We've had enough terminals ask for this that I want us to design it: a driverless, battery-electric carrier that takes containers between the quay crane and the stacks. We'd build about 60 a year, each batch to one terminal's order. It carries 65 t: one 40 ft box, one 45 ft box or two 20 ft boxes (all 2,438 wide; 12,192, 13,716 and 6,058 long). The crane sets them down and lifts them off with nobody on the ground to lock or lash anything. Boxes arrive up to 100 mm off to either side, and a swinging one can shove sideways with 80 kN.

The lanes allow 17.5 m by 3.5 m over everything, and the cranes want the deck below 1.85 m. Keep it under 26 t empty, and under 25 t on any axle standing loaded, because of the paving. It should do 35 km/h empty and 20 loaded, equally well both ways, since it can't turn round at the stacks. Its centre line has to get round an 11 m radius, and it must crab at 12 degrees. One wheel may meet a 50 mm step. Loaded, it must pull away on a 5% ramp and stop within 25 m from 20 km/h. I want 50 km between charges, half of it loaded, and a full charge in two and a half hours. The terminals' automatic chargers are GB/T 20234.3, 750 V and 250 A, and can stand on either side.

People do walk near these things. Anyone at any corner must be able to stop it, so must the attendant by radio, and so must touching somebody with either end. It then stays stopped until the attendant resets it. A technician has to be able to climb up at each corner. If it dies loaded, a tug must be able to tow it from either end. It lives outdoors in rain and salt air.

The designer's answer:

**1. What the load asks of the ground**

At the limits the loaded vehicle weighs 26 + 65 = 91 t. Three axles would carry 30 t each, over the 25 t allowed; four carry under 23 t. One 14.00R24 port tyre at each end of an axle then bears about 11.4 t, against 14.9 t rated at 25 km/h. My mass estimate is 23 t, so I work with 88 t from here.

**2. Holding a box without locks**

Twistlocks would need several sets of positions for the three box lengths, and a crane that hits them. Eight side guides and two end stops need neither.

- The guides stand 2,500 apart, which leaves 31 mm beside a box. Their faces lean out to 1,375 from the middle, so they catch a box about 150 mm off.
- An 80 kN push at a guide's top, 300 above the deck, gives 24 kNm. Over the guide's depth of about 180 that is 135 kN in an 8 x 810 face, or 21 MPa.
- Short of an end stop, only friction holds a box lengthwise, so loaded braking is limited to 0.1 g. Presence switches beside the deck show where the boxes lie; the vehicle won't start with a box more than 350 off centre.

**3. A spine between the wheels**

Side girders under the box's edges would have to pass over the tyres: 1,350 of tyre, 56 of travel and a 550 girder put the deck at 1,956. Two girders between the wheels put it at 1,640.

- They are I-sections in S355 with 12 mm webs and 200 x 20 flanges, 550 deep over the axles and 900 at midspan.
- A 40 ft box gives 319 kN x (4.575 - 3.048) m = 487 kNm at midspan. The pair's section modulus of 9.7 million mm³ makes that 50 MPa. A girder 550 deep throughout would see 96 MPa before any shock.
- Eight arms carry the box's edges. If they took everything, each would bear 80 kN; struts between the webs pass the thrust of their lower flanges across.

**4. Keeping eight wheels on the ground**

The deck needn't lift, so hydraulic suspension would only add cylinders and hoses. Four leaf packs rock on spherical trunnions, each shared by two axles, and a V-stay locates each axle.

- A wheel on a 50 mm step lifts its axle by 50 x 1,790 / 2,230 = 40 mm at the rubber buffer, even if the frame stays still. The gap there is 56 empty. Each spring eye yields 80 / 7.5 = 11 mm under the payload, which leaves 45.

**5. Steering every axle**

If only the outer axles steered, the inner ones, 3,610 from the middle, would scrub at 18° on an 11 m radius. All four steer, to 32.5° at the inside wheel. The outer axles need atan(5,540 / 8,750) = 32.3° for a 9.6 m radius.

- Turning a standing loaded axle asks roughly 0.7 x 216 kN x 0.133 m (the tyre's width over √8) = 20 kNm, with its brakes released so that the wheels can roll. A 100/56 cylinder at 180 bar pulls 97 kN on a 280 lever, which leaves 22 kNm at full lock. At the 24.5 t that an axle may stand with, the same sum asks 22.3, so there the controller must turn the wheels only while they roll.
- A second cylinder centres the axle from an accumulator if pressure fails.
- Two 25 mm dowels key each lever to its knuckle, so the bolts needn't carry steering torque.

**6. Two motors and a reduction in the hub**

Motors in the wheels would share the rims with the drum brakes, and carry power and coolant across the steering joints. Instead, one 150 kW motor on the frame drives each inner axle through a cardan shaft, a 40:7 bevel gear and a 3.83:1 planetary hub.

- The last reduction sits in the hub so that each half shaft carries 1,200 x 5.71 / 2 = 3.4 kNm at peak, and not the wheel's 12.1. That is just within its 3.5 kNm rating with the wheels straight. At the inner axles' 22° in the tightest turn, the single joint makes the torque swing by 8%, so beyond 11° the controller holds the motors to 1,130 Nm.
- At 35 km/h the wheels turn at 138 rpm and the motors at about 3,010, of 3,500 allowed.
- Peak pull is 2 x 1,200 x 21.9 x 0.92 / 0.675 = 71.6 kN. A 5% ramp takes 43 kN and rolling 17.
- Each wheel has a 20 kNm drum brake; 0.1 g loaded asks 7.3 kNm.

**7. Energy, cables and hoses**

Eight 35 kWh packs in series give 616 V and 280 kWh. They slide on rails into bays hung outside the girders, behind doors that swing up. Each bay has a charging inlet.

High-voltage and signal looms run mainly along opposite girders, through grommets in the webs. Hoses fall from the valve blocks between the V-stay's legs, and brake hoses cross to the knuckles in free loops. Motors, inverters, brakes, cylinders, differentials, springs, tyres and sensors are bought.

**8. Stopping, and being towed**

Each corner has a stop button; each bumper has a rubber safety edge; a radio receiver in each nose serves the attendant. They open two loops that cut motor torque and apply the spring brakes. Steering stays live for about 5 s. A loaded stop from 20 km/h at 0.1 g takes 5.7 s, so that delay must be matched to the spring brakes in tests. A tug's air releases the brakes, and tow eyes stand under both noses.

**How 60 a year are made**

- Frame, axle housings and body: plate, sheet and hollow section, cut, bent and welded in jigs. Some plates are bored before welding and lined up in the jigs; the kingpins' bores are machined after it. Cut edges are rounded before painting, by 2 mm on the frame and 0.5 on the sheets, so that the paint covers them in salt air.
- Knuckles (480 a year): sand-cast 42CrMo4, heat-treated, then ground where they fit. Hubs: sand-cast ductile iron.
- Pins, spindles and gears: turned, with teeth hobbed or broached and running faces hardened.
- Nose shells (120 a year): ASA sheet formed hot over one tool.
- Bolted weldments have holes of 20 on M12 and 15 on M8, under large washers, to take up welding errors.

**Order of assembly and service**

1. Weld the frame, tap its threads through templates, and paint.
2. Build the axles on the bench; set bearings and steering with shims.
3. Fit the air and oil supplies, then raise each axle pair on its leaf packs and pin it. Add motors and cardan shafts.
4. Hang the bays; slide in packs and power units; lay cables.
5. Fit arches, steps, noses, bumpers, pods and wheels.
6. Fill, bleed, set the angle sensors and weighing pins, and test.

The oil filters are changed from below. The clamp under each leaf pack is a jacking pad.

**Check against the brief**

- Three box layouts: met, 14,132 between the end stops for 13,716 at most. Payload 65 t: 50 MPa in the girders at rest, but landing shock and the welds' fatigue are still to be worked out; the boxes' undersides and a proof load to be tested.
- Box 100 mm off: met, about 150 mm. 80 kN push: 21 MPa in the guide as a whole, but its 8 mm face also bends between its end plates; that has yet to be calculated, then tested.
- Size: met, 15.78 x 3.08 m of 17.5 x 3.5, and under 3.2 wide with the wheels at full lock. Deck: met, 1.64 m of 1.85.
- Empty mass: 23 t estimated of 26, to be weighed.
- Axle load: met on that estimate, 22 t, or 23.2 t with the load 350 off centre. The presence switches don't sense uneven cargo inside a box, and an axle reaches 25 t when the load's weight lies about 840 off centre. So the four trunnion pins weigh what rests on each pair of axles, which share it evenly. They don't feel the axles, wheels and leaf packs below them, about 2 t an axle, so the controller adds that weight, which is to be found on scales. The pins may be 1% of 400 kN out, or 0.4 t on an axle, so the vehicle won't start when the sum is over 24.5 t; the crane must take such a box off again.
- Speeds, both ways: met, 3,010 of 3,500 rpm at 35 km/h, and 17 of 42 kN rated pull at 20 loaded; both ends are alike.
- Radius and crab: met, 9.6 m against 11, and 15° against 12°.
- 50 mm step: met, 40 of 45 mm.
- 5% ramp: by these sums it pulls away at 0.13 m/s², but only at peak torque, with the wheels straight and 11 kN to spare; to be tested. Rated torque gives 42 kN, enough for about 2.8%, so it can't climb a long 5% ramp.
- Stopping: 15.7 m at 0.1 g plus half a second's delay gives 18.5 m of 25; to be tested.
- Holding a box lengthwise with nobody to lash it: missed for a 40 ft box or two 20 ft boxes. A 40 ft box has 970 mm to its end stop, so a stop much harder than 0.1 g could slide it, and an emergency stop applies the spring brakes unmetered. The deck needs sprung stops at both ends of a 40 ft box, which a 45 ft box presses down; the model has none, and they must be in it before its release. Their place depends on how exactly the crane can land a box lengthwise, which is still to be asked, and their strength on how hard the spring brakes stop the loaded vehicle, which must be tested. The crane must then land boxes more exactly, and the vehicle mustn't start with a shorter box on a stop. A 45 ft box can slide up to 416 mm into an end stop, whose strength against that blow must be worked out too.
- Range: (17 + 4.5) / 2 kN against 280 x 0.9 x 0.85 = 214 kWh at the wheels gives about 70 km before pumps, cooling and starts. Over 50 km that leaves 65 kWh for those, and a terminal's duty cycle must show whether it's enough; to be tested.
- Charge: 456 Ah / 250 A = 1.8 h of 2.5, before the current tapers; to be tested. Either side: met.
- Stops, reset and towing: provided for, to be tested. But a dead vehicle's axles centre themselves, so a tug can only pull it straight; for bends they must be steerable from the tug, which isn't in the model yet. Weather: painted and sealed, but outside parts such as the spring pins, wheel nuts and valve blocks are only blackened, and need a coating that withstands salt air. Steps at each corner: fitted, with treads at 668 and 1,263 and two handrails of 30 mm bar. One stands behind the boxes' ends, up to 1,885; the other lies 95 below the deck, so that boxes clear it. From the upper tread the highest hold is the end rail, 717 above it. The lower foot pocket would hang on the 3 mm skin alone, so the steps' brackets carry it too, the front one by a 6 mm tie. Its strength and the climb are to be tested.
- 60 a year: the processes suit it. Nothing is costed.

Trade-offs, some still open:

- Boxes bear on the spine and arms, not on their corner castings; their undersides must be checked for that, and the terminals asked whether their boxes allow it.
- Twelve bolts hold each brake by friction with little margin at 20 kNm, so their faces must be dry. Four dowels carry the torque if the bolts slip. Their holes in the brake are reamed to 16.05 through the spindle's jig; in drilled ones of 16.5 the brake could first slip by 0.24. The dowels reach only 10 into it, so its maker must confirm that it bears their 43 kN each.
- Some planet carriers may need their dowels fitted by hand, and the carrier takes several set-ups.
- The sun gear is drawn exactly as long as its splined seat, so within tolerances the end screw may clamp it or leave it slight play.

design.py (build123d, millimetres) builds the pieces and their assembly, and ends with product, the parts list, where each made piece names the folder of its shop programs. Its other words: bodies: what moves as one, the first standing still; joins: how the copies of a body hold; joints: a tree, each at 0 in the pose drawn; stops: copies that meet at the end of a range; loops: pins that close a linkage; couples: gears, screws, belts and cables; rolls: how it runs on the floor; cables: drawn only; order: each copy with the way it comes from, and how far; show: about six seconds of the product at work; along: threaded on before the wire is fixed; carries: the load of its use; yearly: how many are made in a year; spec: the ratings, loads, sizes and flows of such a product; drives: what moves each axis; tools: tool points with their payload; tolerances: datums, sizes and fits that matter, by piece. Part 1 of 6:

FILE: design.py
"""Driverless four-axle container carrier, 65 t: all wheels steer, the two inner axles drive.

Frame and body pieces are drawn to the vehicle's lines for the end at +x and the side at +y; the other end is the same, turned half round.
Axle pieces are drawn about the middle of their axle, knuckle pieces about their kingpin, and round pieces about their own z axis.
"""

import functools
import math
import re
from collections import defaultdict

from build123d import *


# ---------------------------------------------------------------- main lines
TYRE_D, TYRE_W, TRACK = 1350, 375, 2230  # 14.00-24 port tyre under load
AXLE_Z = TYRE_D / 2
BOGIE_X, AXLE_REACH = 4575, 965  # middle of an axle pair, and from there to each axle
DECK_Z, BODY_Y = 1640, 1290
LOCK, ROCK = 32.5, 2.5  # the inside wheel's lock, and the swing of one equaliser alone (both together swing 3.5)
ENDS = (Rot(0, 0, 180), Pos())
WASHER_T, LARGE_WASHER_T, CLINCH_D, LID_STANDOFF = 1.6, 2, 8.7, 8
WIDE, WIDE_WASHER_D, WIDE_WASHER_T = {8: 15, 12: 20}, 37, 3  # where one weldment is bolted to another, these holes take up 3.5 and 4 each way, under large washers
JIG_D = 6.6  # holes by which a plate is screwed down for boring

# ---------------------------------------------------------------- frame
GIRDER_Y, FLANGE_W, FLANGE_T, WEB_T = 430, 200, 20, 12
SPINE_Y, WEB_OUT, WEB_IN = GIRDER_Y + FLANGE_W / 2, GIRDER_Y + WEB_T / 2, GIRDER_Y - WEB_T / 2
WEB_TOP, WEB_HIGH, WEB_LOW = DECK_Z - FLANGE_T, 1110, 760  # the web's lower edge over the axles and at midspan
BELLY_X, BELLY_R, KNEE_R = (2500, 2950), 80, 1200  # where the girder rises to clear the axles; its flange is rolled into the shallow part in a long sweep
DECK_END, FRAME_END, DECK_T = 7050, 7350, 10
CROSS_T, CROSS_X, DEEP_X = 10, (3100, 4140, 4940, 6000), 1350
MOTOR_X, MOTOR_PLATE_T, MOTOR_PCD = 2400, 20, 330
DUCT_Y, DUCT_Z, DUCT_D = 290, 1535, 130  # cable ways through the cross members
ARM_X, ARM_L, ARM_END, ARM_Z, ARM_T, ARM_GUSSET = (2560, 4540), 810, 1425, 1450, 8, 120
STRUT_X, STRUT_W, STRUT_T = 275, 200, 20
GUIDE_ROOT, GUIDE_KNEE, GUIDE_TOP, GUIDE_CREST, GUIDE_T, GUIDE_BACK_T = 1250, 1795, 1940, 1390, 8, 15
BEAM_Y, BEAM_H, BEAM_T = 1020, 200, 8
BEAM_TOP = ARM_Z + BEAM_H
STOP_BACK, STOP_Y, STOP_KNEE, STOP_TOP, STOP_T = 7315, (555, 1005), 1805, 1885, 8
RAIL_TOE, RAIL_CREST, RAIL_TOP, RAIL_T = 7120, 7235, 1980, 6
POST_X, POST_Y, POST_D = 7255, 197, 108
HANDRAIL_D, HANDRAIL_R, CORNER_RAIL, INNER_RAIL = 30, 75, (7200, 1240, 1560), (6720, 900, 1530)  # where a corner's two handrails bend: one behind the boxes' ends, one under their floors

# ---------------------------------------------------------------- suspension
TRUNNION_Z, TRUNNION_D, TRUNNION_BALL, TRUNNION_BUSH = 845, 70, 116, 130
SADDLE_L, SADDLE_W, SADDLE_T, SADDLE_LUG_T, CHEEK_T = 420, 240, 45, 70, 25
TRUNNION_SLEEVE, EYE_SLEEVE, SIDE_SHIM, SLEEVE_PLAY = 85, 154, 3, 0.2  # a shim at each end of a sleeve takes up what welding has left
CHEEK_Y, EYE_LUG_Y = ((sleeve + SLEEVE_PLAY) / 2 + SIDE_SHIM for sleeve in (TRUNNION_SLEEVE, EYE_SLEEVE))
SADDLE_BOLTS = [(x, y) for x in (-165, 165) for y in (-85, 85)]
LEAF_W, LEAF_T, LEAF_REACH = 140, 50, (AXLE_REACH, 820, 640, 460, 280)  # 7.5 kN/mm at each eye: the payload takes 11 of the bump gap, and rolls the deck 0.7 degrees at 0.1 g
EYE_DROP, EYE_BALL, EYE_PIN, EYE_LUG_T = 195, 90, 50, 25
PACK_Z = AXLE_Z - EYE_DROP - LEAF_T / 2
PACK_TOP = PACK_Z + LEAF_T * len(LEAF_REACH)
CLAMP_T, TRUNNION_PCD, EYE_PIN_PCD, PIN_HEAD_T = 25, 115, 68, 12
TIE_BEAM_W, TIE_BEAM_H, TIE_BEAM_Z = 200, 150, 1010
STAY_Y, STAY_SLEEVE, STAY_BALL, STAY_LUG_H, STAY_LUG_T, APEX_LUG_H, APEX_LUG_T = 230, 90, 70, 70, 30, 90, 40
STAY_GAP, STAY_BOLT = STAY_SLEEVE + 0.6, 25  # the lugs are welded over a spacer this wide
STAY_X, STAY_Z = AXLE_REACH - TIE_BEAM_W / 2 - STAY_LUG_H, TIE_BEAM_Z - AXLE_Z  # the V-stay's two eyes, from the axle's middle
BUMP_Y, BUMP_GAP, BUFFER_D, BUFFER_H, BUMP_POST_T, BUMP_FOOT_T, BUMP_STRUT_Z = 675, 56, 100, 25, 25, 20, 1420  # the buffers stand near the wheels, so that no tyre reaches its arch

# ---------------------------------------------------------------- axle and steering
KINGPIN_Y, AXLE_END, STRAP_END, AXLE_W, AXLE_H, AXLE_T, AXLE_FACE = 850, 720, 790, 200, 200, 20, 90
LEVEL_PLUG, SHAFT_SPOT, SHAFT_SPOT_D = (400, -40), 3, 80
BANJO_H, BANJO_Y, BANJO_R, BANJO_BORE, BANJO_PCD, BOWL_T = 225, (160, 290), 60, 320, 360, 3
BANJO_RING_T, BANJO_SEAT_D, BANJO_EAR, BANJO_THREAD = 40, 400, 220, 26
BANJO_SEAT = AXLE_FACE + BANJO_RING_T - 1.5
YOKE_T, YOKE_R, YOKE_ROOT, YOKE_SPOT = 50, 75, 540, 2
KINGPIN_D, KINGPIN_BUSH, KINGPIN_SHANK, KINGPIN_PCD, KINGPIN_THREAD, KINGPIN_HEAD_T, BUSH_FLANGE = 70, 75, 100, 138, 36, 15, 5
THRUST_D, THRUST_H, RACE_T, SHIM_T = 95, 18, 5, 1
EAR_Z, EAR_TOP, EAR_R, EAR_W, EAR_FLARE = 160, 225, 88, 148, (180, 200)  # an ear is as wide as the knuckle at its root, and narrows to its nose and to the lever's pad
KNUCKLE_W, KNUCKLE_BACK, KNUCKLE_FACE, CAST_STOCK = 290, 90, 135, 5.5
LEVER, LEVER_T, LEVER_R, PIN_D, FORK_W = 280, 40, 42, 40, 86
PIVOT_D, PIVOT_BALL, PIVOT_W, PIVOT_R = 68, 60, 46, 52  # the spherical bush at each end of a cylinder, and the eye round it
ARM_DOWEL, ARM_DOWEL_L, ARM_DOWEL_SEAT, ARM_DOWEL_X, ARM_DOWEL_Y, LEVER_LOBE, LEVER_HEEL = 25, 70, 32, 30, 100, 35, 25
ARM_DOWEL_POSITION = 0.015  # the zone in which a lever's jig-reamed dowel holes lie
TRACK_LEVER, SPLAY = 230, 45  # the tie rod's eyes lie this far beside the kingpins' line, for Ackermann steering about the vehicle's middle
LEVER_TOP, RAM_Z, ANCHOR_Y = EAR_TOP + LEVER_T, EAR_TOP + LEVER_T / 2, 62
KINGPIN_SEAT = LEVER_TOP + SHIM_T
RAM_L = KINGPIN_Y - ANCHOR_Y
APEX_Z = LEVER_TOP + APEX_LUG_H
ROD_END_W, ROD_END_SPACER, TIE_INSET, TIE_D, TIE_THREAD = 40, 10, 80, 55, 27
TIE_Z = ROD_END_SPACER + ROD_END_W / 2 - EAR_TOP  # on top of the track arms, where the eyes face the hollow of the rim and not the tyre
SENSOR_Y, SENSOR_Z, SENSOR_T = -165, 307, 6

# ---------------------------------------------------------------- wheel end: distances from the kingpin along the wheel's axis
PILOT_D, SPINDLE_BORE, SPINDLE_FLANGE, SPINDLE_PCD, SPINDLE_END, RETAINER_PCD = 110, 60, 160, 235, 368, 90
SPIDER_T, SEAL_D, SEAL_W = 14, 160, 16
RING_DOWEL, RING_DOWEL_L, CAP_DOWEL, CAP_DOWEL_L, DOWEL_SEAT = 16, 35, 10, 32, 21  # each is shut in between two blind holes
BRAKE_DOWEL, BRAKE_DOWEL_L, BRAKE_DOWEL_SEAT, SPIDER_DOWEL_HOLE = 16, 55, 20, 16.05  # the brake's holes are reamed through the spindle's jig
INNER_BEARING, OUTER_BEARING = (130, 200, 45, 34), (120, 180, 48, 38)  # 32026 and 33024: bore, outside, width, cup's width
HUB_BACK, INNER_CONE, HUB_ROOM, HUB_END, HUB_ROOM_D, HUB_NECK_D, HUB_WAIST_D = 188, 210, 360, 479, 242, 250, 164
HUB_FLANGE, HUB_FLANGE_T, HUB_FLANGE_D, DRUM_PILOT, DRUM_WEB_T, DISC_T, HUB_STOCK = 335, 25, 400, 290, 15, 14, 3.5
STUD_PCD, STUDS, WHEEL_PILOT, HUB_D = 335, 10, 281, 280.8  # ISO 4107: the wheel's bore, and the hub's spigot that centres it
CAP_D, CAP_SPIGOT, CAP_T, CAP_RIM_T, CAP_BOSS_D, CAP_PCD, CAP_SCREWS = 280, 8, 22, 17, 180, 261, 8
MODULE, PRESSURE_ANGLE, SUN_TEETH, PLANET_TEETH, PLANETS, GEAR_W, BACKLASH = 3, 25, 24, 22, 4, 62, 0.3
RING_TEETH, PLANET_R = SUN_TEETH + 2 * PLANET_TEETH, MODULE * (SUN_TEETH + PLANET_TEETH) / 2
PLANET_PIN, PLANET_BORE, PLATE_BORE, END_SCREW_ROOM = 30, 40, 86, (52, 7)
CARRIER_D, CARRIER_T, PLANET_ROOM, SUN_ROOM, POST_PCD, PIN_DEPTH = 192, 16, 78, 100, 168, (12, 22)  # the pins' depths in the plate and in the cap
GEAR_Z = HUB_END - CAP_SPIGOT - GEAR_W - 0.5
RING_WEB, RING_D, CIRCLIP_T, CIRCLIP_GROOVE = SPINDLE_END + 22, 240, 2.5, 216
HUB_RATIO, BEVEL_RATIO = 1 + RING_TEETH / SUN_TEETH, 40 / 7
SHAFT_D, CHAMBER_X = 50, 180
HOSE_LOOP, ELBOW_REACH = [(400, -430, 120), (400, -265, 60)], 60  # from the kingpin: a brake hose's free loop, which ends in a 45 degree elbow on the chamber
PINION_X, JOINT_FLANGE, JOINT_PIN, CARDAN_PCD, MOTOR_FLANGE = 390, 85, 54, 150, 60
CARDAN_L = BOGIE_X - AXLE_REACH - PINION_X - MOTOR_X - MOTOR_FLANGE - 2 * JOINT_FLANGE
WHEEL_MIDDLE = TRACK / 2 - KINGPIN_Y

# ---------------------------------------------------------------- side bays
SKIN_T, DOOR_T, SKIN_IN = 3, 2, BODY_Y - 3
BAY_X, BAY_SPLIT, BAY_LOW, BAY_TOP, BAY_IN, BAY_LIP = 2580, 1350, 410, 1420, 545, 25
SILL, TRAY_T, BULKHEAD_T, RACK_OUT, FOOT_T = 50, 8, 6, BODY_Y - 4, 12
BAY_FLOOR, SHELF_Z = BAY_LOW + SILL + TRAY_T, 840
BULKHEAD_X = (-BAY_X - BULKHEAD_T / 2, -BAY_SPLIT, 0, BAY_SPLIT, BAY_X + BULKHEAD_T / 2)
RACK_BOLT_Z, FOOT_BOLTS = 1140, [(x, z) for x in (-38, 38) for z in (-120, 120)]
WELL_Y, WELL_FRONT, WELL_Z, WELL_SLOT, NOTCH_X, NOTCH_Z = 920, BODY_Y - 30, 1230, (30, 95, 1110), (870, 1060), 1225
GUTTER_X, GUTTER_Y, GUTTER_Z, DRAIN_AT, DRAIN_D, DRAIN_BORE = 1100, (1100, BODY_Y - 14), (1185, 1210), (33, 1170), 33.7, 28.5
WALL_Z, WALL_PORT_D, WALL_PORTS = 775, 110, [(-1630, 588), (-1450, 645), (1450, 645), (1630, 588), (1990, 610), (2145, 610), (2290, 665)]
DOOR_GAP, DOOR_RETURN, DOOR_IN, DOOR_LOW, LATCH_X, LATCH_Y = 5, 45, BODY_Y - DOOR_T, BAY_LOW - 1, 1960, BODY_Y - 30
LATCHES, SLEEVE_D, LATCH_THROW = (-LATCH_X, 0, LATCH_X), 16, 20
HINGE_AT, HINGE_W, HINGE_LEAF_W, HINGE_BOLT_Y, LEAF_SCREW_Z = (BODY_Y - 16, 1380), 38, 26, (1145, 1175, 1205, 1235), (1220, 1310)  # the doors swing up
DOOR_SWING, DOOR_RAIL, DOOR_RAIL_Z = 86, 25, 1165
GAS_TOP, GAS_FOOT, GAS_LUG_T, GAS_PIN_L = (1232, 1220), (1159, 933), 10, 12  # a gas spring's pins, on the bulkhead and on the door: in line with the hinge when it is shut
LOUVRE_W, LOUVRE_H, LOUVRE_PITCH, LOUVRE_END = 20, 8, 32, 2500
LOUVRES = [(612 + LOUVRE_PITCH * k, 890 - 35 * k) for k in range(8)] + [(990 + LOUVRE_PITCH * k, 505 - 25 * k) for k in range(10)]  # height, length
INLET_AT, INLET_W, INLET_H = (-1790, 1160), 310, 340
INLET_SEAT, INLET_BRACKET_Z, INLET_BODY = BODY_Y - 50, (1100, 1335), (85, -38, 106)  # the body's half width, bottom and top
BAFFLE_Y, RADIATOR_AT, RADIATOR_SIZE = 1094, (2030, 1030), (880, 800)

# ---------------------------------------------------------------- wheel arches and steps
ARCH_TOP, ARCH_LIP, ARCH_BREAK, ARCH_FOOT = 1505, 30, 5830, 6200
ARCH_LINE = [(BAY_X + 8, BAY_TOP), (3085, BAY_TOP), (3230, ARCH_TOP), (4000, ARCH_TOP), (4115, BAY_TOP), (4965, BAY_TOP), (5070, ARCH_TOP)]
POST_EDGE = [(2850, BAY_LOW), (2890, 1000), (3270, ARCH_TOP - ARCH_LIP)]
VEE_EDGE = [(3995, ARCH_TOP - ARCH_LIP), (4340, 975), (4790, 975), (5100, ARCH_TOP - ARCH_LIP)]
CLIP_T, ARCH_RIB_X, ARCH_RIB_Z, ARCH_RIB_TAB = 8, (5180, 5640), 1320, 70
MARKERS, VEE_SCREW, POST_SCREW = [(2880, 1268), (4675, 1268)], (4640, 1035), (2745, 715)
STEP_REAR, STEP_FRONT, SEAM_X, STEP_LOW, TREAD_Z, RISER_Y = 6270, 7185, 7400, 500, 1260, 890
POCKET_X, POCKET_Z, POCKET_FLARE, STEP_BRACKET, STEP_BOLT_Z = (6375, 7140), (665, 960), 60, 6369, 1275  # the rear bracket lies against the pocket's wall
STOP_BUTTON, TURN_LAMP, STEP_DRAIN, STEP_SCREWS = (7295, 1317), (7215, 1060), (6545, 575), [(7290, 606), (7290, 738)]

# ---------------------------------------------------------------- nose
NOSE_R, NOSE_CORNER, NOSE_APEX, NOSE_TOP, COVER_T, SHELL_T, BLEND = 5500, (7562, 1281, 220), 7823, 1455, 4, 4.5, 20
NOSE_PLAN = [(7200, -1300), (NOSE_CORNER[0], -NOSE_CORNER[1], NOSE_CORNER[2]), (NOSE_APEX, 0, NOSE_R), NOSE_CORNER, (7200, 1300)]
NOSE_CENTRE = NOSE_APEX - NOSE_R * math.hypot(1, (NOSE_APEX - NOSE_CORNER[0]) / NOSE_CORNER[1])
COVER_UNDER, RIM_H, NOSE_PLATE_T = NOSE_TOP - COVER_T, 22, 12
PANEL_Z, PANEL_Y, PANEL_DEPTH, DISPLAY = (1118, 1385), (620, 850), 30, (380, 1185, 1360)
LAMP_AT, LAMP_DEPTH = (960, 1090), 30
LAMP_LINE = [(-178, -155, 20), (92, -148, 20), (178, 182, 20), (56, 168, 20), (-5, 76, 60), (-140, -30, 40), (-178, -110, 40)]
LAMP_SCREWS = [(-90, -90), (90, 80)]
BOSS_Z, BOSS, BOSS_H = 945, (172, 122), 48
BOW_Z, BOW_H, BOW_T, BOW_SCREWS, BOW_HOLE, RIB_Y = 830, 25, 8, (356, 936), 14, 640
VALANCE_TOP, VALANCE_Y, VALANCE_T, BOND, RED_LAMP = 790, (985, 1245), 2, 0.05, (1055, 645)
LIPS = ((590, 595), (900, 540))  # half length, height
COVER_HOLE = (7378, 7485, 895, 1075)
BEACONS, MUSHROOM, CAMERA, AERIALS, DOME = [(7470, y) for y in (-200, 0, 200)], (7575, 325), (7620, 0), [(7390, -110), (7425, 350)], (7480, 690, 1670)
BUMPER_X, BUMPER_Y, BUMPER_Z, BUMPER_W, BUMPER_H, BUMPER_WING, BUMPER_TURN, BUMPER_ARMS = 7835, 1233, 400, 50, 100, 253, 52, (-520, 0, 520)
EDGE_T = 30  # the bumper's front is a rubber safety edge
POD_TIP, POD_R, POD_Y, POD_Z, POD_WINDOW, POD_T, POD_ROOT_T = (7560, 1445), 85, (1150, 1296), (1750, 1990), (1865, 1950), 3, 6
POD_SCREWS = [(y, z) for y in (1205, 1255) for z in (1905, 1945)]
PRESENCE_X, PRESENCE_L, PRESENCE_Y, PRESENCE_Z, WEDGE_Y = (-6450, -370, 370, 6450), 430, 655, (1490, 1636), 590

# ---------------------------------------------------------------- where the bought units stand
PACK_X, PACK_Y, PACK_SIZE = 590, 900, (1060, 660, 240)
PACK_RAIL_X, PACK_RAIL_T, PACK_RAIL_H, PACK_FOOT, PACK_FOOT_T = 350, 20, 45, 365, 12
TRAY_Y, PUMP_TRAY_X, AIR_TRAY_X = 480, (6420, 6980), (400, 1200)
VALVE_AT, ACCUMULATOR_AT = (0, 1290), (285, 1270)  # from the middle of an axle pair
PORT_D, PORT_Z, SIGNAL_X, POWER_X, VALVE_REACH, PRESENCE_PORT_Z, LEAD, LEAD_D = 150, 1290, 1490, 1750, 265, 1580, 16, 8
WEB_PORTS = [(s * x, PORT_Z) for s in (-1, 1) for x in (SIGNAL_X, POWER_X, BOGIE_X - s * VALVE_REACH)]
ARM_TAPS = [(x, y) for x in (-250, 250) for y in (650, 1080)]

# ---------------------------------------------------------------- materials and finishes
S355, S235, DC01, ALLOY, GEAR_STEEL = "structural steel S355", "mild steel S235", "steel DC01", "alloy steel 42CrMo4", "case-hardening steel 16MnCr5"
NAVY, BLUE, YELLOW, BLACK, GREY = "#39445a paint", "#55cdf5 paint", "#f7c20e paint", "#1d1f24 paint", "#9a9ea4 paint"
PITCH = {3: 0.5, 4: 0.7, 5: 0.8, 6: 1, 8: 1.25, 10: 1.5, 12: 1.75, 16: 2, 20: 2.5, 24: 3, 30: 3.5}
CLEAR = {3: 3.4, 4: 4.5, 5: 5.5, 6: 6.6, 8: 9, 10: 11, 12: 13.5, 16: 17.5, 20: 22, 24: 26, 30: 31}
PIECES = {}


def listed(entry):
    """Enters the piece that a make_ function builds in the parts list."""
    def enter(make):
        name = re.sub(r"\bm(?=\d)", "M", make.__name__[5:].replace("_", " ").capitalize())
        PIECES[name] = entry if "bought" in entry else {"folder": make.__name__[5:], **entry}
        return functools.cache(make)
    return enter


def made(material, finish, **more):
    return listed({"material": material, "finish": finish, **more})


def bought(name, kg=None, material="steel", finish="zinc steel", **more):
    return listed({"bought": name, **({"material": material, "finish": finish, "grams": round(kg * 1000)} if kg else {}), **more})


# ---------------------------------------------------------------- features; an axis "X", "Y" or "Z" takes points in the other two coordinates
CUT, KEEP = Mode.SUBTRACT, Mode.INTERSECT


def spot(axis, point, level):
    u, v = point[:2]
    return {"X": (level, u, v), "Y": (u, level, v), "Z": (u, v, level)}[axis[-1]]


def toward(way):
    return Vector(spot(way, (0, 0), -1 if way[0] == "-" else 1)) if isinstance(way, str) else Vector(way).normalized()


def sketch_plane(axis, level):
    return {"X": Plane.YZ.offset(level), "Y": Plane.XZ.offset(-level), "Z": Plane.XY.offset(level)}[axis]


def polar(r, angle, centre=(0, 0)):
    return centre[0] + r * math.cos(math.radians(angle)), centre[1] + r * math.sin(math.radians(angle))


def circle_of(count, pcd, start=None, centre=(0, 0)):
    return [polar(pcd / 2, (180 / count if start is None else start) + 360 * k / count, centre) for k in range(count)]


def grid(us, vs):
    return [(u, v) for u in us for v in vs]


def both(*values):
    return [s * v for v in values for s in (-1, 1)]


def mirrored(half):
    """A whole outline from its half at positive u."""
    return [*half, *((-p[0], *p[1:]) for p in reversed(half) if p[0])]


def oblong(u0, u1, v0, v1, r=0):
    return [(u0, v0, r), (u1, v0, r), (u1, v1, r), (u0, v1, r)]


def closed(runs):
    """A face from runs of one point (a corner) or three (an arc), joined by straight lines."""
    edges = []
    for run, after in zip(runs, [*runs[1:], runs[0]]):
        if len(run) == 3:
            edges.append(Edge.make_three_point_arc(*run))
        if (Vector(run[-1]) - Vector(after[0])).length > 1e-6:
            edges.append(Edge.make_line(run[-1], after[0]))
    face = Face(Wire(edges))
    return face if face.normal_at().Z > 0 else -face


def outline(points):
    """A face through corners (u, v) or (u, v, radius)."""
    if isinstance(points, Face):
        return points
    runs = []
    for k, point in enumerate(points):
        here, r = Vector(point[:2]), point[2] if len(point) > 2 else 0
        back, on = ((Vector(p[:2]) - here).normalized() for p in (points[k - 1], points[(k + 1) % len(points)]))
        half = math.radians(back.get_angle(on)) / 2
        runs.append([here + back * (r / math.tan(half)), here + (back + on).normalized() * (r / math.sin(half) - r), here + on * (r / math.tan(half))] if r else [here])
    return closed(runs)


def belt(*circles):
    """A face drawn taut, anticlockwise, round circles (u, v, radius)."""
    normals = [math.degrees(math.atan2(b[1] - a[1], b[0] - a[0]) - math.acos((a[2] - b[2]) / math.dist(a[:2], b[:2]))) for a, b in zip(circles, [*circles[1:], circles[0]])]
    turns = [(normals[k - 1], (normals[k] - normals[k - 1]) % 360) for k in range(len(circles))]
    return closed([[polar(c[2], start + turn * f, c) for f in ((0, 0.5, 1) if c[2] else (0,))] for c, (start, turn) in zip(circles, turns)])


def shifted(line, by, loop=False):
    """The line moved to its left; corner radii follow."""
    out = []
    for k, point in enumerate(line):
        before, after = (line[k - 1] if k or loop else None), (line[(k + 1) % len(line)] if k + 1 < len(line) or loop else None)
        ways = [(Vector(b[:2]) - Vector(a[:2])).normalized() for a, b in ((before, point), (point, after)) if a and b]
        a, b = ways[0], ways[-1]
        move = Vector(-a.Y - b.Y, a.X + b.X) * (by / (1 + a.dot(b)))
        r = point[2] - math.copysign(1, a.cross(b).Z) * by if len(point) > 2 and point[2] else 0
        out.append((point[0] + move.X, point[1] + move.Y, r))
    return out


def strip(line, t, r=None):
    """The section of a sheet that lies to the left of the line (to the right for a negative t), bent to the inside radius r."""
    r = r or abs(t) * (1.5 if abs(t) < 6 else 2.5)
    bent = [line[0][:2]]
    for a, b, c in zip(line, line[1:], line[2:]):
        inward = ((b[0] - a[0]) * (c[1] - b[1]) - (b[1] - a[1]) * (c[0] - b[0])) * t > 0
        bent.append(b if len(b) > 2 else (*b, r + abs(t) * inward))
    bent.append(line[-1][:2])
    return [*bent, *reversed(shifted(bent, t))]


def prism(axis, points, start, end, mode=Mode.ADD):
    with BuildSketch(sketch_plane(axis, start)) as section:
        add(outline(points))
    extrude(section.sketch, amount=end - start, dir=toward(axis), mode=mode)


def block(xs, ys, zs, r=0, mode=Mode.ADD):
    prism("Z", oblong(*sorted(xs), *sorted(ys), r), *zs, mode)


def pegs(axis, points, d, start, end, mode=Mode.ADD):
    with BuildSketch(sketch_plane(axis, start)) as section:
        with Locations(*points):
            Circle(d / 2)
    extrude(section.sketch, amount=end - start, dir=toward(axis), mode=mode)


def holes(axis, points, d, start, end):
    pegs(axis, points, d, start, end, CUT)


def blind_taps(axis, points, d, mouth, floor, pitch=None):
    """Tapped holes, with the core drilled three pitches further."""
    pitch = pitch or PITCH[d]
    holes(axis, points, d, mouth, floor)
    holes(axis, points, round(d - pitch + 0.049, 1), floor, floor + math.copysign(3 * pitch, floor - mouth))


def dowel_holes(points, d, mouth, depth, axis="Z"):
    """Reamed 1 deeper than the dowel goes, with the drill's point beyond; a negative depth goes down."""
    way = math.copysign(1, depth)
    floor = mouth + depth + way
    for point in points:
        turned([(0, floor + way * 0.3 * d), (d / 2, floor), (d / 2, mouth), (0, mouth)], axis, point, CUT)


def turned(profile, axis="Z", centre=(0, 0), mode=Mode.ADD):
    """A profile of (radius, level) revolved about an axis through centre."""
    along = toward(axis)
    out = Vector(0, 1, 0) if axis[-1] == "X" else Vector(1, 0, 0)
    with BuildSketch(Plane(spot(axis, centre, 0), x_dir=out, z_dir=out.cross(along))) as section:
        add(outline(profile))
    revolve(section.sketch, Axis(spot(axis, centre, 0), along), mode=mode)


def stepped(*steps, c=1):
    """A profile from (diameter, from, to) steps along the axis, with a chamfer c on each outer corner."""
    points = []
    for k, (d, start, end) in enumerate(steps):
        before, after = steps[k - 1][0] if k else 0, steps[k + 1][0] if k + 1 < len(steps) else 0
        points += [(d / 2 - c, start), (d / 2, start + c)] if c and d > before + 2 * c else [(d / 2, start)]
        points += [(d / 2, end - c), (d / 2 - c, end)] if c and d > after + 2 * c else [(d / 2, end)]
    return [(0, steps[0][1]), *points, (0, steps[-1][2])]


def lead_in(axis, points, d, *faces, c=1):
    """Chamfers at the mouths of a bore: faces are its lower and its upper end, or None."""
    for level, way in zip(faces, (1, -1)):
        for point in points if level is not None else ():
            turned([(0, level), (d / 2 + c, level), (d / 2, level + way * c), (0, level + way * c)], axis, point, CUT)


def tube(axis, centre, w, h, wall, start, end):
    """Rectangular hollow section, EN 10219."""
    u, v = centre
    prism(axis, oblong(u - w / 2, u + w / 2, v - h / 2, v + h / 2, 2 * wall), start, end)
    prism(axis, oblong(u - w / 2 + wall, u + w / 2 - wall, v - h / 2 + wall, v + h / 2 - wall, wall), start, end, CUT)


def hexagon(af):
    return circle_of(6, af / math.cos(math.pi / 6), 0)


def spline(small, large, width, count=8):
    """A straight-sided spline, ISO 14."""
    corners = [(math.sqrt(d * d - width * width) / 2, side * width / 2) for d, side in ((small, -1), (large, -1), (large, 1), (small, 1))]
    return [polar(math.hypot(u, v), math.degrees(math.atan2(v, u)) + 360 * k / count) for k in range(count) for u, v in corners]


def teeth(count, tip, root, thinning, first=0):
    """Involute teeth, the first at that angle; tip and root are counted in modules from the pitch circle. The hob rounds the roots of a small gear."""
    pitch, angle, involute = MODULE * count / 2, math.radians(PRESSURE_ANGLE), lambda a: math.tan(a) - a
    half = lambda r: math.degrees((math.pi * MODULE / 2 - thinning) / (2 * pitch) + involute(angle) - involute(math.acos(pitch * math.cos(angle) / r)))
    low, small = pitch - root * MODULE, count < RING_TEETH
    flank = (low + 0.45 * MODULE * small, pitch, pitch + tip * MODULE)
    runs = []
    for at in (first + 360 * k / count for k in range(count)):
        rise, fall = [polar(r, at - half(r)) for r in flank], [polar(r, at + half(r)) for r in reversed(flank)]
        gap = at + 180 / count
        roots = [[polar(low + rise_by * MODULE, gap + s * share * (180 / count - half(flank[0]))) for rise_by, share in ((0.45, 1), (0.15, 0.82), (0, 0.45))[::-s]] for s in (-1, 1)]
        runs += [rise, fall, *roots] if small else [rise, fall]
    return closed(runs)


def thread(male, d, start, end, pitch=None):
    return {"male": male, "d": d, "pitch": pitch or PITCH[d], "from": list(start), "to": list(end)}


def tapped(axis, points, d, mouth, floor):
    return [thread(False, d, spot(axis, p, mouth), spot(axis, p, floor)) for p in points]


def other_hand(piece):
    with BuildPart() as twin:
        add(piece)
        mirror(about=Plane.XZ, mode=Mode.REPLACE)
    return twin.part


# ---------------------------------------------------------------- standard fasteners
# Bolts and socket screws are class 10.9. Every thread that has no lock nut or locking patch is set with thread-locking adhesive.
ACROSS_FLATS = {5: 8, 6: 10, 8: 13, 10: 16, 12: 18, 16: 24, 20: 30, 24: 36, 27: 41, 30: 46}


def hexagon_bolt(d, length):
    with BuildPart() as bolt:
        prism("Z", hexagon(ACROSS_FLATS[d]), 0, {6: 4, 8: 5.3, 10: 6.4, 12: 7.5, 16: 10, 20: 12.5, 24: 15, 30: 18.7}[d])
        pegs("Z", [(0, 0)], d, -length, 0)
    return bolt.part


def cap_screw(d, length):
    with BuildPart() as screw:
        pegs("Z", [(0, 0)], {3: 5.5, 4: 7, 5: 8.5, 6: 10, 8: 13, 10: 16}.get(d, 1.5 * d), 0, d)
        pegs("Z", [(0, 0)], d, -length, 0)
        prism("Z", hexagon(0.82 * d), 0.45 * d, d, CUT)
    return screw.part


def button_screw(d, length):
    with BuildPart() as screw:
        turned([(0, -length), (d / 2, -length), (d / 2, 0), (0.875 * d, 0), (0.875 * d, 0.1 * d), (0.7 * d, 0.35 * d), (0.37 * d, 0.55 * d), (0, 0.55 * d)])
        prism("Z", hexagon(0.6 * d), 0.2 * d, d, CUT)
    return screw.part


def hexagon_nut(d, height):
    with BuildPart() as nut:
        prism("Z", hexagon(ACROSS_FLATS[d]), 0, height)
        holes("Z", [(0, 0)], d, 0, height)
    return nut.part


def ring(bore, outside, width):
    with BuildPart() as piece:
        turned(oblong(bore / 2, outside / 2, 0, width))
    return piece.part


def dowel(d, length):
    with BuildPart() as pin:
        turned(stepped((d + 0.015, 0, length), c=0.6))
    return pin.part


def flanged_bush(bore, outside, flange, length):
    """The flange lies on z = 0, the sleeve points to -z."""
    with BuildPart() as bush:
        turned(stepped((outside, -length, 0), (flange, 0, BUSH_FLANGE - 0.1)))
        holes("Z", [(0, 0)], bore, -length, BUSH_FLANGE)
        lead_in("Z", [(0, 0)], bore, -length, BUSH_FLANGE - 0.1)
    return bush.part


def grommet(hole, wall, lining):
    """The flange lies on z = 0, the sleeve points to -z."""
    with BuildPart() as piece:
        turned(stepped((hole + 0.1, -wall - 3, 0), (hole + 2 * lining + 4, 0, 3), c=0.5))
        holes("Z", [(0, 0)], hole - 2 * lining, -wall - 3, 3)
    return piece.part


@bought("CLINCH M6")
def make_clinch_nut():
    with BuildPart() as nut:
        turned([(3, -0.9), (CLINCH_D / 2, -0.9), (CLINCH_D / 2, 0), (5.5, 0), (5.5, 4), (3, 4)])
    return nut.part


@bought("STANDOFF M6x8")
def make_clinch_standoff():
    return ring(6, CLINCH_D, LID_STANDOFF)


@bought("ISO7089 M8")
def make_washer():
    return ring(8.4, 16, WASHER_T)


@bought("large washer ISO7093 M8, 24 x 2, zinc steel", 0.006)
def make_large_washer():
    return ring(8.4, 24, LARGE_WASHER_T)


@bought("ISO4017 M8x12")
def make_bolt_m8x12():
    return hexagon_bolt(8, 12)


@bought("ISO4017 M8x16")
def make_bolt_m8x16():
    return hexagon_bolt(8, 16)


@bought("ISO4017 M8x30")
def make_bolt_m8x30():
    return hexagon_bolt(8, 30)


@bought("ISO4017 M8x45")
def make_bolt_m8x45():
    return hexagon_bolt(8, 45)


@bought("ISO4017 M12x25")
def make_bolt_m12x25():
    return hexagon_bolt(12, 25)


@bought("ISO4017 M12x30")
def make_bolt_m12x30():
    return hexagon_bolt(12, 30)


@bought("hexagon bolt M12 x 30 with captive large washer 37 x 3, ISO 10644, class 10.9", 0.062, threads=[thread(True, 12, (0, 0, 0), (0, 0, WIDE_WASHER_T - 30))])
def make_washer_bolt_m12x30():
    with BuildPart() as bolt:
        add(Pos(0, 0, WIDE_WASHER_T) * hexagon_bolt(12, 30))
        pegs("Z", [(0, 0)], WIDE_WASHER_D, 0, WIDE_WASHER_T)
    return bolt.part


@bought("ISO4017 M16x25")
def make_bolt_m16x25():
    return hexagon_bolt(16, 25)


@bought("ISO4017 M16x40")
def make_bolt_m16x40():
    return hexagon_bolt(16, 40)


@bought("ISO4017 M16x70")
def make_bolt_m16x70():
    return hexagon_bolt(16, 70)


@bought("ISO4017 M20x85")
def make_bolt_m20x85():
    return hexagon_bolt(20, 85)


@bought("ISO7380 M6x12")
def make_button_screw_m6x12():
    return button_screw(6, 12)


@listed({"bought": "ISO7380 M6x12", "finish": BLUE})
def make_door_screw_m6x12():  # painted with the door
    return button_screw(6, 12)


@bought("ISO7380 M6x16")
def make_button_screw_m6x16():
    return button_screw(6, 16)


@bought("ISO7380 M8x16")
def make_button_screw_m8x16():
    return button_screw(8, 16)


@bought("ISO4762 M3x16")
def make_screw_m3x16():
    return cap_screw(3, 16)


@bought("ISO4762 M6x12")
def make_screw_m6x12():
    return cap_screw(6, 12)


@bought("ISO4762 M8x12")
def make_screw_m8x12():
    return cap_screw(8, 12)


@bought("ISO4762 M8x16")
def make_screw_m8x16():
    return cap_screw(8, 16)


@bought("ISO4762 M10x30")
def make_screw_m10x30():
    return cap_screw(10, 30)


@bought("ISO4762 M12x30")
def make_screw_m12x30():
    return cap_screw(12, 30)


@bought("ISO4762 M12x40")
def make_screw_m12x40():
    return cap_screw(12, 40)


# ---------------------------------------------------------------- frame
CENTRE = [(0, 0)]
BELLY = [(-FRAME_END, WEB_HIGH), (-BELLY_X[1], WEB_HIGH, KNEE_R + FLANGE_T), (-BELLY_X[0], WEB_LOW, BELLY_R),
         (BELLY_X[0], WEB_LOW, BELLY_R), (BELLY_X[1], WEB_HIGH, KNEE_R + FLANGE_T), (FRAME_END, WEB_HIGH)]


@made(S355, NAVY)
def make_girder_web():
    with BuildPart() as web:
        prism("Y", [*BELLY, *mirrored([(FRAME_END, ARM_Z), (DECK_END, ARM_Z), (DECK_END, WEB_TOP)])], WEB_IN, WEB_OUT)
        holes("Y", WEB_TAPS, 12, WEB_IN, WEB_OUT)
        holes("Y", WEB_PORTS, PORT_D, WEB_IN, WEB_OUT)  # cable ways
        holes("Y", grid(PRESENCE_X, [PRESENCE_PORT_Z]), 20, WEB_IN, WEB_OUT)
    return web.part


@made(S355, NAVY)
def make_top_flange():
    with BuildPart() as flange:
        block(both(DECK_END), (SPINE_Y - FLANGE_W, SPINE_Y), (WEB_TOP, DECK_Z))
    return flange.part


@made(S355, NAVY)
def make_bottom_flange():
    with BuildPart() as flange:
        prism("Y", strip(BELLY, -FLANGE_T), SPINE_Y - FLANGE_W, SPINE_Y)
        holes("Z", grid([s * x for x in PUMP_TRAY_X for s in (1, -1)], [TRAY_Y]), 12, WEB_HIGH - FLANGE_T, WEB_HIGH)
        holes("Z", grid(both(*AIR_TRAY_X), [TRAY_Y]), 12, WEB_LOW - FLANGE_T, WEB_LOW)
    return flange.part


@made(S355, NAVY)
def make_deck_plate():
    with BuildPart() as deck:
        block(both(DECK_END), both(SPINE_Y - FLANGE_W), (WEB_TOP, WEB_TOP + DECK_T))
    return deck.part


def cross_plate(bottom, t, apron=()):
    """A plate from web to web, with its corners cut back for the girders' seams, and two cable ways."""
    prism("X", mirrored([*apron, (WEB_IN - 25, bottom), (WEB_IN, bottom + 25), (WEB_IN, WEB_TOP - 25), (WEB_IN - 25, WEB_TOP)]), 0, t)
    holes("X", grid(both(DUCT_Y), [DUCT_Z]), DUCT_D, 0, t)


@made(S355, NAVY)
def make_cross_member():
    with BuildPart() as plate:
        cross_plate(WEB_HIGH, CROSS_T)
        prism("X", oblong(-140, 140, 1220, 1520, 80), 0, CROSS_T, CUT)
    return plate.part


@made(S355, NAVY)
def make_deep_cross_member():
    with BuildPart() as plate:
        cross_plate(WEB_LOW, CROSS_T)
        prism("X", oblong(-300, 300, 880, 1280, 120), 0, CROSS_T, CUT)
    return plate.part


@made(S355, NAVY)
def make_motor_plate():
    inside = SPINE_Y - FLANGE_W - 5
    with BuildPart() as plate:
        cross_plate(WEB_LOW, MOTOR_PLATE_T, [(220, AXLE_Z - 230, 40), (inside, WEB_LOW - 60), (inside, WEB_LOW)])
        holes("X", [(0, AXLE_Z)], 250.5, 0, MOTOR_PLATE_T)
        holes("X", circle_of(6, MOTOR_PCD, centre=(0, AXLE_Z)), CLEAR[16], 0, MOTOR_PLATE_T)
        prism("X", oblong(-260, 260, 1000, 1280, 100), 0, MOTOR_PLATE_T, CUT)
    return plate.part


@made(S355, NAVY)
def make_arm_strut():  # takes the thrust of an arm's lower flange, 250 kN, from web to web
    with BuildPart() as strut:
        block(both(STRUT_W / 2), both(WEB_IN), both(STRUT_T / 2))
    return strut.part


@made(S355, NAVY)
def make_arm_top():
    with BuildPart() as top:
        prism("Z", mirrored([(ARM_L / 2 + ARM_GUSSET, SPINE_Y), (ARM_L / 2, SPINE_Y + ARM_GUSSET), (ARM_L / 2, ARM_END)]), WEB_TOP, DECK_Z)
        holes("Z", [(0, ARM_END - 80)], 30, WEB_TOP, DECK_Z)  # vents the guide
    return top.part


@made(S355, NAVY)
def make_arm_channel():
    side = ARM_L / 2 - 12
    with BuildPart() as channel:
        prism("Y", strip([(-side, WEB_TOP), (-side, ARM_Z), (side, ARM_Z), (side, WEB_TOP)], ARM_T), WEB_OUT, ARM_END)
        holes("Z", ARM_TAPS, 8, ARM_Z, ARM_Z + ARM_T)
        holes("Z", [(0, ARM_END - 60)], 20, ARM_Z, ARM_Z + ARM_T)  # drain
    return channel.part


def end_cap(axis, line, t, back, start, end):
    """The plate that closes a bent hood: the hood's inside, and the corner behind it."""
    inside = strip(line, t)[len(line):]
    prism(axis, [*inside, *back], start, end)


GUIDE_LINE = [(GUIDE_ROOT, DECK_Z), (GUIDE_ROOT, GUIDE_KNEE), (GUIDE_CREST - 15, GUIDE_TOP), (ARM_END, GUIDE_TOP)]


@made(S355, YELLOW)
def make_guide_hood():
    with BuildPart() as hood:
        prism("X", strip(GUIDE_LINE, -GUIDE_T), *both(ARM_L / 2))
    return hood.part


@made(S355, YELLOW)
def make_guide_cap():
    with BuildPart() as cap:
        end_cap("X", GUIDE_LINE, -GUIDE_T, [(ARM_END, DECK_Z)], *both(GUIDE_T / 2))
    return cap.part


@made(S355, YELLOW)
def make_guide_back():
    with BuildPart() as back:
        prism("Y", oblong(*both(ARM_L / 2), ARM_Z, GUIDE_TOP, 4), ARM_END, ARM_END + GUIDE_BACK_T)
    return back.part


@made(S355, NAVY)
def make_end_beam():
    with BuildPart() as beam:
        tube("Y", ((DECK_END + FRAME_END) / 2, ARM_Z + BEAM_H / 2), FRAME_END - DECK_END, BEAM_H, BEAM_T, *both(BEAM_Y))
    return beam.part


@made(S355, NAVY)
def make_end_beam_cap():
    with BuildPart() as cap:
        prism("Y", oblong(DECK_END, FRAME_END, ARM_Z, BEAM_TOP, 2 * BEAM_T), *both(BEAM_T / 2))
        holes("Y", [(DECK_END + 40, ARM_Z + 25)], 12, *both(BEAM_T))  # vent
    return cap.part


STOP_FACE = DECK_END + 2 * BEAM_T
STOP_LINE = [(STOP_FACE, BEAM_TOP), (STOP_FACE, STOP_KNEE), (RAIL_TOE + 20, STOP_TOP), (STOP_BACK - STOP_T, STOP_TOP)]
RAIL_LINE = [(RAIL_TOE, STOP_TOP + RAIL_T), (RAIL_CREST, RAIL_TOP), (STOP_BACK, RAIL_TOP), (STOP_BACK, STOP_TOP + RAIL_T)]


@made(S355, YELLOW)
def make_stop_hood():
    with BuildPart() as hood:
        prism("Y", strip(STOP_LINE, -STOP_T), *both((STOP_Y[1] - STOP_Y[0]) / 2))
    return hood.part


@made(S355, YELLOW)
def make_stop_back():
    with BuildPart() as back:
        block((STOP_BACK - STOP_T, STOP_BACK), both((STOP_Y[1] - STOP_Y[0]) / 2), (BEAM_TOP, STOP_TOP))
    return back.part


@made(S355, YELLOW)
def make_stop_cap():
    with BuildPart() as cap:
        end_cap("Y", STOP_LINE, -STOP_T, [(STOP_BACK - STOP_T, BEAM_TOP)], *both(STOP_T / 2))
        holes("Y", [(STOP_FACE + 30, BEAM_TOP + 20)], 8, *both(STOP_T))  # vent
    return cap.part


@made(S355, YELLOW)
def make_stop_gusset():
    with BuildPart() as gusset:
        prism("X", [(STOP_Y[1], STOP_TOP - 90), (STOP_Y[1] + 90, STOP_TOP), (STOP_Y[1], STOP_TOP)], STOP_BACK - STOP_T, STOP_BACK)
    return gusset.part


@made(S355, YELLOW)
def make_stop_post():
    with BuildPart() as post:
        turned(oblong(POST_D / 2 - 6, POST_D / 2, BEAM_TOP, STOP_TOP))
    return post.part


@made(S355, YELLOW)
def make_rail_base():
    with BuildPart() as base:
        block((RAIL_TOE, STOP_BACK), both(BODY_Y), (STOP_TOP, STOP_TOP + RAIL_T))
        holes("Z", grid([POST_X], both(POST_Y, BODY_Y - 50)), 12, STOP_TOP, RAIL_TOP)  # vents
    return base.part


@made(S355, YELLOW)
def make_rail_hood():
    toe = shifted(RAIL_LINE, -RAIL_T)[0]
    lift = RAIL_LINE[0][1] - toe[1]  # the sloping edge rests on the base
    with BuildPart() as hood:
        prism("Y", strip([(RAIL_TOE, RAIL_LINE[0][1] + lift), *RAIL_LINE[1:]], -RAIL_T), *both(BODY_Y))
        holes("X", [(s * y, z) for y, z in POD_SCREWS for s in (1, -1)], 6, STOP_BACK - RAIL_T, STOP_BACK)
    return hood.part


def handrail(foot, corner, end):
    """A round bar that runs along y from its foot, bends at the corner (y, z) and rises to its end; 1500 N bend it by 190 MPa at most."""
    (y, z), r = corner, HANDRAIL_R
    with BuildPart() as rail:
        pegs("Y", [(0, z)], HANDRAIL_D, foot, y - r)
        with BuildSketch(sketch_plane("Y", y - r)) as section:
            with Locations((0, z)):
                Circle(HANDRAIL_D / 2)
        revolve(section.sketch, Axis((0, y - r, z + r), (1, 0, 0)), 90)
        pegs("Z", [(0, y)], HANDRAIL_D, z + r, end)
    return rail.part


@made(S355, YELLOW)
def make_corner_handrail():  # from the end beam up to the rail
    return handrail(BEAM_Y + BEAM_T, CORNER_RAIL[1:], STOP_TOP)


@made(S355, YELLOW)
def make_inner_handrail():  # lies level, from the girder's web to the end beam; drawn with z along the vehicle
    return handrail(WEB_OUT, (INNER_RAIL[1], 0), DECK_END - INNER_RAIL[0])


@made(S355, YELLOW)
def make_rail_cap():
    with BuildPart() as cap:
        prism("Y", [(RAIL_TOE, STOP_TOP), (RAIL_TOE, STOP_TOP + 2 * RAIL_T), (*RAIL_LINE[1], 21), (*RAIL_LINE[2], 21), (STOP_BACK, STOP_TOP)], *both(RAIL_T / 2))
    return cap.part


# ---------------------------------------------------------------- suspension
# Each leaf pack rocks on a spherical trunnion and shares 190 kN between two axles; a V-stay over each axle takes its side load and its brakes' torque.
FLANGE_UNDER = WEB_HIGH - FLANGE_T
TRUNNION_SCREWS, EYE_PIN_SCREWS = circle_of(3, TRUNNION_PCD, 90), circle_of(2, EYE_PIN_PCD, 0)


@made(S355, NAVY)
def make_hanger_cheek():
    high = FLANGE_UNDER - TRUNNION_Z
    with BuildPart() as cheek:
        prism("Z", belt((0, 0, 76), (240, high - 40, 0), (240, high, 0), (-240, high, 0), (-240, high - 40, 0)), 0, CHEEK_T)
        holes("Z", CENTRE, TRUNNION_D, 0, CHEEK_T)
        lead_in("Z", CENTRE, TRUNNION_D, None, CHEEK_T)
        holes("Z", TRUNNION_SCREWS, 12, 0, CHEEK_T)
        holes("Z", [*grid(both(75), [50]), *grid(both(180), [high - 45])], JIG_D, 0, CHEEK_T)
    return cheek.part


@made(S355, NAVY)
def make_tie_beam():
    with BuildPart() as beam:
        tube("Y", (0, 0), TIE_BEAM_W, TIE_BEAM_H, 10, *both(GIRDER_Y - CHEEK_Y - CHEEK_T))
        holes("Z", CENTRE, 12, -TIE_BEAM_H / 2, 0)
    return beam.part


def eye_lug(foot, height, t):
    with BuildPart() as lug:
        prism("Y", belt((0, 0, 42), (-foot / 2, -height, 0), (foot / 2, -height, 0)), *both(t / 2))
        holes("Y", CENTRE, STAY_BOLT, *both(t))
    return lug.part


@made(S355, NAVY)
def make_stay_lug():  # the 65 kN across an eye bend each of its two lugs by 140 MPa
    return eye_lug(108, STAY_LUG_H, STAY_LUG_T)


@made(S355, BLACK)
def make_apex_lug():  # the axle's side force of 130 kN bends each of the two by 140 MPa
    return eye_lug(160, APEX_LUG_H, APEX_LUG_T)


BUMP_Z = AXLE_Z + AXLE_H / 2 + YOKE_T + BUMP_GAP + BUFFER_H

@made(S355, NAVY)
def make_bump_post():  # a bracket on the web, with a strut behind its top: 150 kN bend it by 110 MPa
    foot, near, far, top = BUMP_Z + BUMP_FOOT_T, BUMP_Y - BUFFER_D / 2, BUMP_Y + BUFFER_D / 2, BUMP_STRUT_Z + 30
    with BuildPart() as post:
        prism("X", [(near, foot), (far, foot), (far, FLANGE_UNDER), (WEB_OUT + 40, top), (WEB_OUT, top), (WEB_OUT, WEB_HIGH + 25), (WEB_OUT + 25, WEB_HIGH), (SPINE_Y, WEB_HIGH), (SPINE_Y, FLANGE_UNDER - 10)], *both(BUMP_POST_T / 2))
    return post.part


@made(S355, NAVY)
def make_bump_foot():
    with BuildPart() as foot:
        pegs("Z", CENTRE, BUFFER_D + 20, BUMP_Z, BUMP_Z + BUMP_FOOT_T)
        holes("Z", CENTRE, 12, BUMP_Z, BUMP_Z + BUMP_FOOT_T)
    return foot.part


@bought("rubber buffer 100 x 25, 80 Shore A, M12 stud, 5 mm at 150 kN", 0.45, "rubber NR", "black rubber", threads=[thread(True, 12, (0, 0, 0), (0, 0, 16))])
def make_bump_stop():
    r = BUFFER_D / 2
    with BuildPart() as buffer:
        turned([(0, -BUFFER_H), (r - 8, -BUFFER_H), (r, 8 - BUFFER_H), (r, 0), (6, 0), (6, 16), (0, 16)])
    return buffer.part


@made(S355, BLACK)
def make_saddle_base():
    with BuildPart() as base:
        block(both(SADDLE_L / 2), both(SADDLE_W / 2), (0, SADDLE_T), 20)
        holes("Z", SADDLE_BOLTS, 24, 0, SADDLE_T)
        holes("Z", CENTRE, 24, 0, SADDLE_T)  # locates the pack's centre bolt
    return base.part


@made(S355, BLACK)
def make_saddle_lug():
    foot = PACK_TOP + SADDLE_T - TRUNNION_Z
    with BuildPart() as lug:
        prism("Z", belt((0, 0, 92), (-150, foot, 0), (150, foot, 0)), *both(SADDLE_LUG_T / 2))
        holes("Z", CENTRE, TRUNNION_BUSH, *both(SADDLE_LUG_T / 2))
        lead_in("Z", CENTRE, TRUNNION_BUSH, *both(SADDLE_LUG_T / 2))
        holes("Z", grid(both(75, 110), [foot + 20]), JIG_D, *both(SADDLE_LUG_T / 2))
    return lug.part


@made(S355, BLACK)
def make_spring_clamp():  # its flat underside is the jacking pad for its pair of wheels
    with BuildPart() as clamp:
        block(both(SADDLE_L / 2), both(SADDLE_W / 2), (-CLAMP_T, 0), 20)
        holes("Z", SADDLE_BOLTS, CLEAR[24], -CLAMP_T, 0)
    return clamp.part


@bought("hexagon bolt DIN 931 M24 x 320, class 10.9", 1.25, threads=[thread(True, 24, (0, 0, -247), (0, 0, -320))])
def make_spring_bolt():
    return hexagon_bolt(24, 320)


def flanged_pin(d, length, head, screws, size):
    turned(stepped((d - 0.04, -length, 0), (head, 0, PIN_HEAD_T)))
    holes("Z", screws, CLEAR[size], 0, PIN_HEAD_T)


@bought("load-measuring trunnion pin 70 x 141 with flange 145, 400 kN, 1%, 4 to 20 mA, 24 V, IP69K", 5.8, ALLOY, "blackened steel")
def make_trunnion_pin():  # two of them weigh what rests on their pair of axles
    with BuildPart() as pin:
        flanged_pin(TRUNNION_D, 2 * (CHEEK_Y + CHEEK_T), 145, TRUNNION_SCREWS, 12)
    return pin.part


@made(ALLOY, "blackened steel")
def make_spring_pin():
    with BuildPart() as pin:
        flanged_pin(EYE_PIN, 2 * (EYE_LUG_Y + EYE_LUG_T), 88, EYE_PIN_SCREWS, 8)
    return pin.part


def ball_socket(centre, ball, width):
    """The seat of a spherical bush whose sleeve lies along y, with room for it to lean."""
    with Locations(spot("Y", centre, 0)):
        Sphere(ball / 2 + 0.04, mode=CUT)
    for way in ("+Y", "-Y"):
        turned([(0, 0), (0.38 * ball, 0), (0.38 * ball, 0.3 * ball), (0.38 * ball + 0.2 * width, width), (0, width)], way, centre, CUT)


def ball_sleeve(ball, bore, length):
    with BuildPart() as sleeve:
        Sphere(ball / 2, rotation=(90, 0, 0))
        pegs("Y", CENTRE, bore + 10, *both(length / 2))
        block(both(ball), both(length / 2), both(ball), mode=KEEP)
        holes("Y", CENTRE, bore, *both(ball))
    return sleeve.part


TRUNNION = "sealed spherical trunnion bush 70 x 130, 6 degrees, 400 kN"


@bought(TRUNNION, 2.4, "bearing steel 100Cr6", "ground steel")
def make_trunnion_bush():
    with BuildPart() as bush:
        pegs("Y", CENTRE, TRUNNION_BUSH + 0.09, *both(SADDLE_LUG_T / 2))
        ball_socket((0, 0), TRUNNION_BALL, SADDLE_LUG_T)
    return bush.part


@bought(TRUNNION, 3.6, "bearing steel 100Cr6", "ground steel")
def make_trunnion_ball():
    return ball_sleeve(TRUNNION_BALL, TRUNNION_D + 0.02, TRUNNION_SLEEVE)


@made("stainless steel 304", "stainless steel")
def make_trunnion_shim():  # chosen from 1 to 5 thick in steps of 0.25, to centre the pack and leave it 0.1 to 0.35 of side play
    return ring(TRUNNION_D + 0.5, 95, SIDE_SHIM)


SPRING = "tandem leaf spring 1930 x 140, five leaves of 50, 400 kN, with spherical eye bushes"


@bought(SPRING, 355, "spring steel", BLACK)
def make_leaf_spring():
    eyes = grid(both(AXLE_REACH), [LEAF_T / 2])
    with BuildPart() as spring:
        for k, reach in enumerate(LEAF_REACH):
            low, high, side = k * LEAF_T, (k + 1) * LEAF_T, LEAF_W / 2
            prism("X", mirrored([(side - 4, low), (side, low + 4), (side, high - 4), (side - 4, high)]), *both(reach))
        for x in both(LEAF_REACH[2] - 50):  # rebound clips
            block((x - 20, x + 20), both(LEAF_W / 2 + 8), (-8, 3 * LEAF_T + 8))
        pegs("Z", CENTRE, 23, 0, PACK_TOP - PACK_Z + 15)
        pegs("Y", eyes, 130, *both(LEAF_W / 2))
        for eye in eyes:
            ball_socket(eye, EYE_BALL, LEAF_W / 2)
    return spring.part


@bought(SPRING, 2.2, "bearing steel 100Cr6", "ground steel")
def make_spring_ball():
    return ball_sleeve(EYE_BALL, EYE_PIN + 0.02, EYE_SLEEVE)


@made("stainless steel 304", "stainless steel")
def make_spring_shim():  # chosen like the trunnion's
    return ring(EYE_PIN + 0.5, 70, SIDE_SHIM)


STAY, STAY_L = "V-stay 795 x 460 with three spherical bushes, 300 kN a leg", math.hypot(STAY_X, APEX_Z - STAY_Z)


@bought(STAY, 36, "forged steel", BLACK)
def make_stay():  # a laden axle that slides sideways at a friction of 0.6 loads each leg with 233 kN; braking adds 27
    with BuildPart() as stay:
        for y in both(STAY_Y):
            prism("Z", belt((0, 0, 22), (STAY_L, y, 22)), *both(25))
        for x, y in [(0, 0), *grid([STAY_L], both(STAY_Y))]:
            with BuildPart(mode=Mode.PRIVATE) as room:
                pegs("Y", [(x, 0)], 90, y - 60, y + 60)
            with BuildPart(mode=Mode.PRIVATE) as eye:
                pegs("Y", CENTRE, 104, -36, 36)
                ball_socket((0, 0), STAY_BALL, 36)
            add(room.part, mode=CUT)
            add(Pos(x, y, 0) * eye.part)
    return stay.part


@bought(STAY, 1.1, "bearing steel 100Cr6", "ground steel")
def make_stay_ball():
    return ball_sleeve(STAY_BALL, STAY_BOLT + 0.02, STAY_SLEEVE)


FITTED_THREAD = 41.5


def fitted_bolt(length):
    with BuildPart() as bolt:
        turned(stepped((24, -length, FITTED_THREAD - length), (STAY_BOLT - 0.02, FITTED_THREAD - length, 0), c=0))
        prism("Z", hexagon(ACROSS_FLATS[24]), 0, 15)
    return bolt.part


@bought("fitted bolt DIN 609 M24 x 180, shank 25, class 10.9", 0.81, threads=[thread(True, 24, (0, 0, FITTED_THREAD - 180), (0, 0, -180))])
def make_stay_bolt():  # 260 kN shear it by 265 MPa
    return fitted_bolt(180)


@bought("fitted bolt DIN 609 M24 x 200, shank 25, class 10.9", 0.89, threads=[thread(True, 24, (0, 0, FITTED_THREAD - 200), (0, 0, -200))])
def make_apex_bolt():
    return fitted_bolt(200)


# ---------------------------------------------------------------- axle housing
STRAP_LINE = [(-AXLE_END, AXLE_H / 2 - AXLE_T), (-BANJO_Y[1], AXLE_H / 2 - AXLE_T, BANJO_R + AXLE_T), (-BANJO_Y[0], BANJO_H - AXLE_T, BANJO_R),
              (BANJO_Y[0], BANJO_H - AXLE_T, BANJO_R), (BANJO_Y[1], AXLE_H / 2 - AXLE_T, BANJO_R + AXLE_T), (AXLE_END, AXLE_H / 2 - AXLE_T)]
BANJO_SCREWS, KINGPIN_SCREWS = circle_of(8, BANJO_PCD), circle_of(4, KINGPIN_PCD)
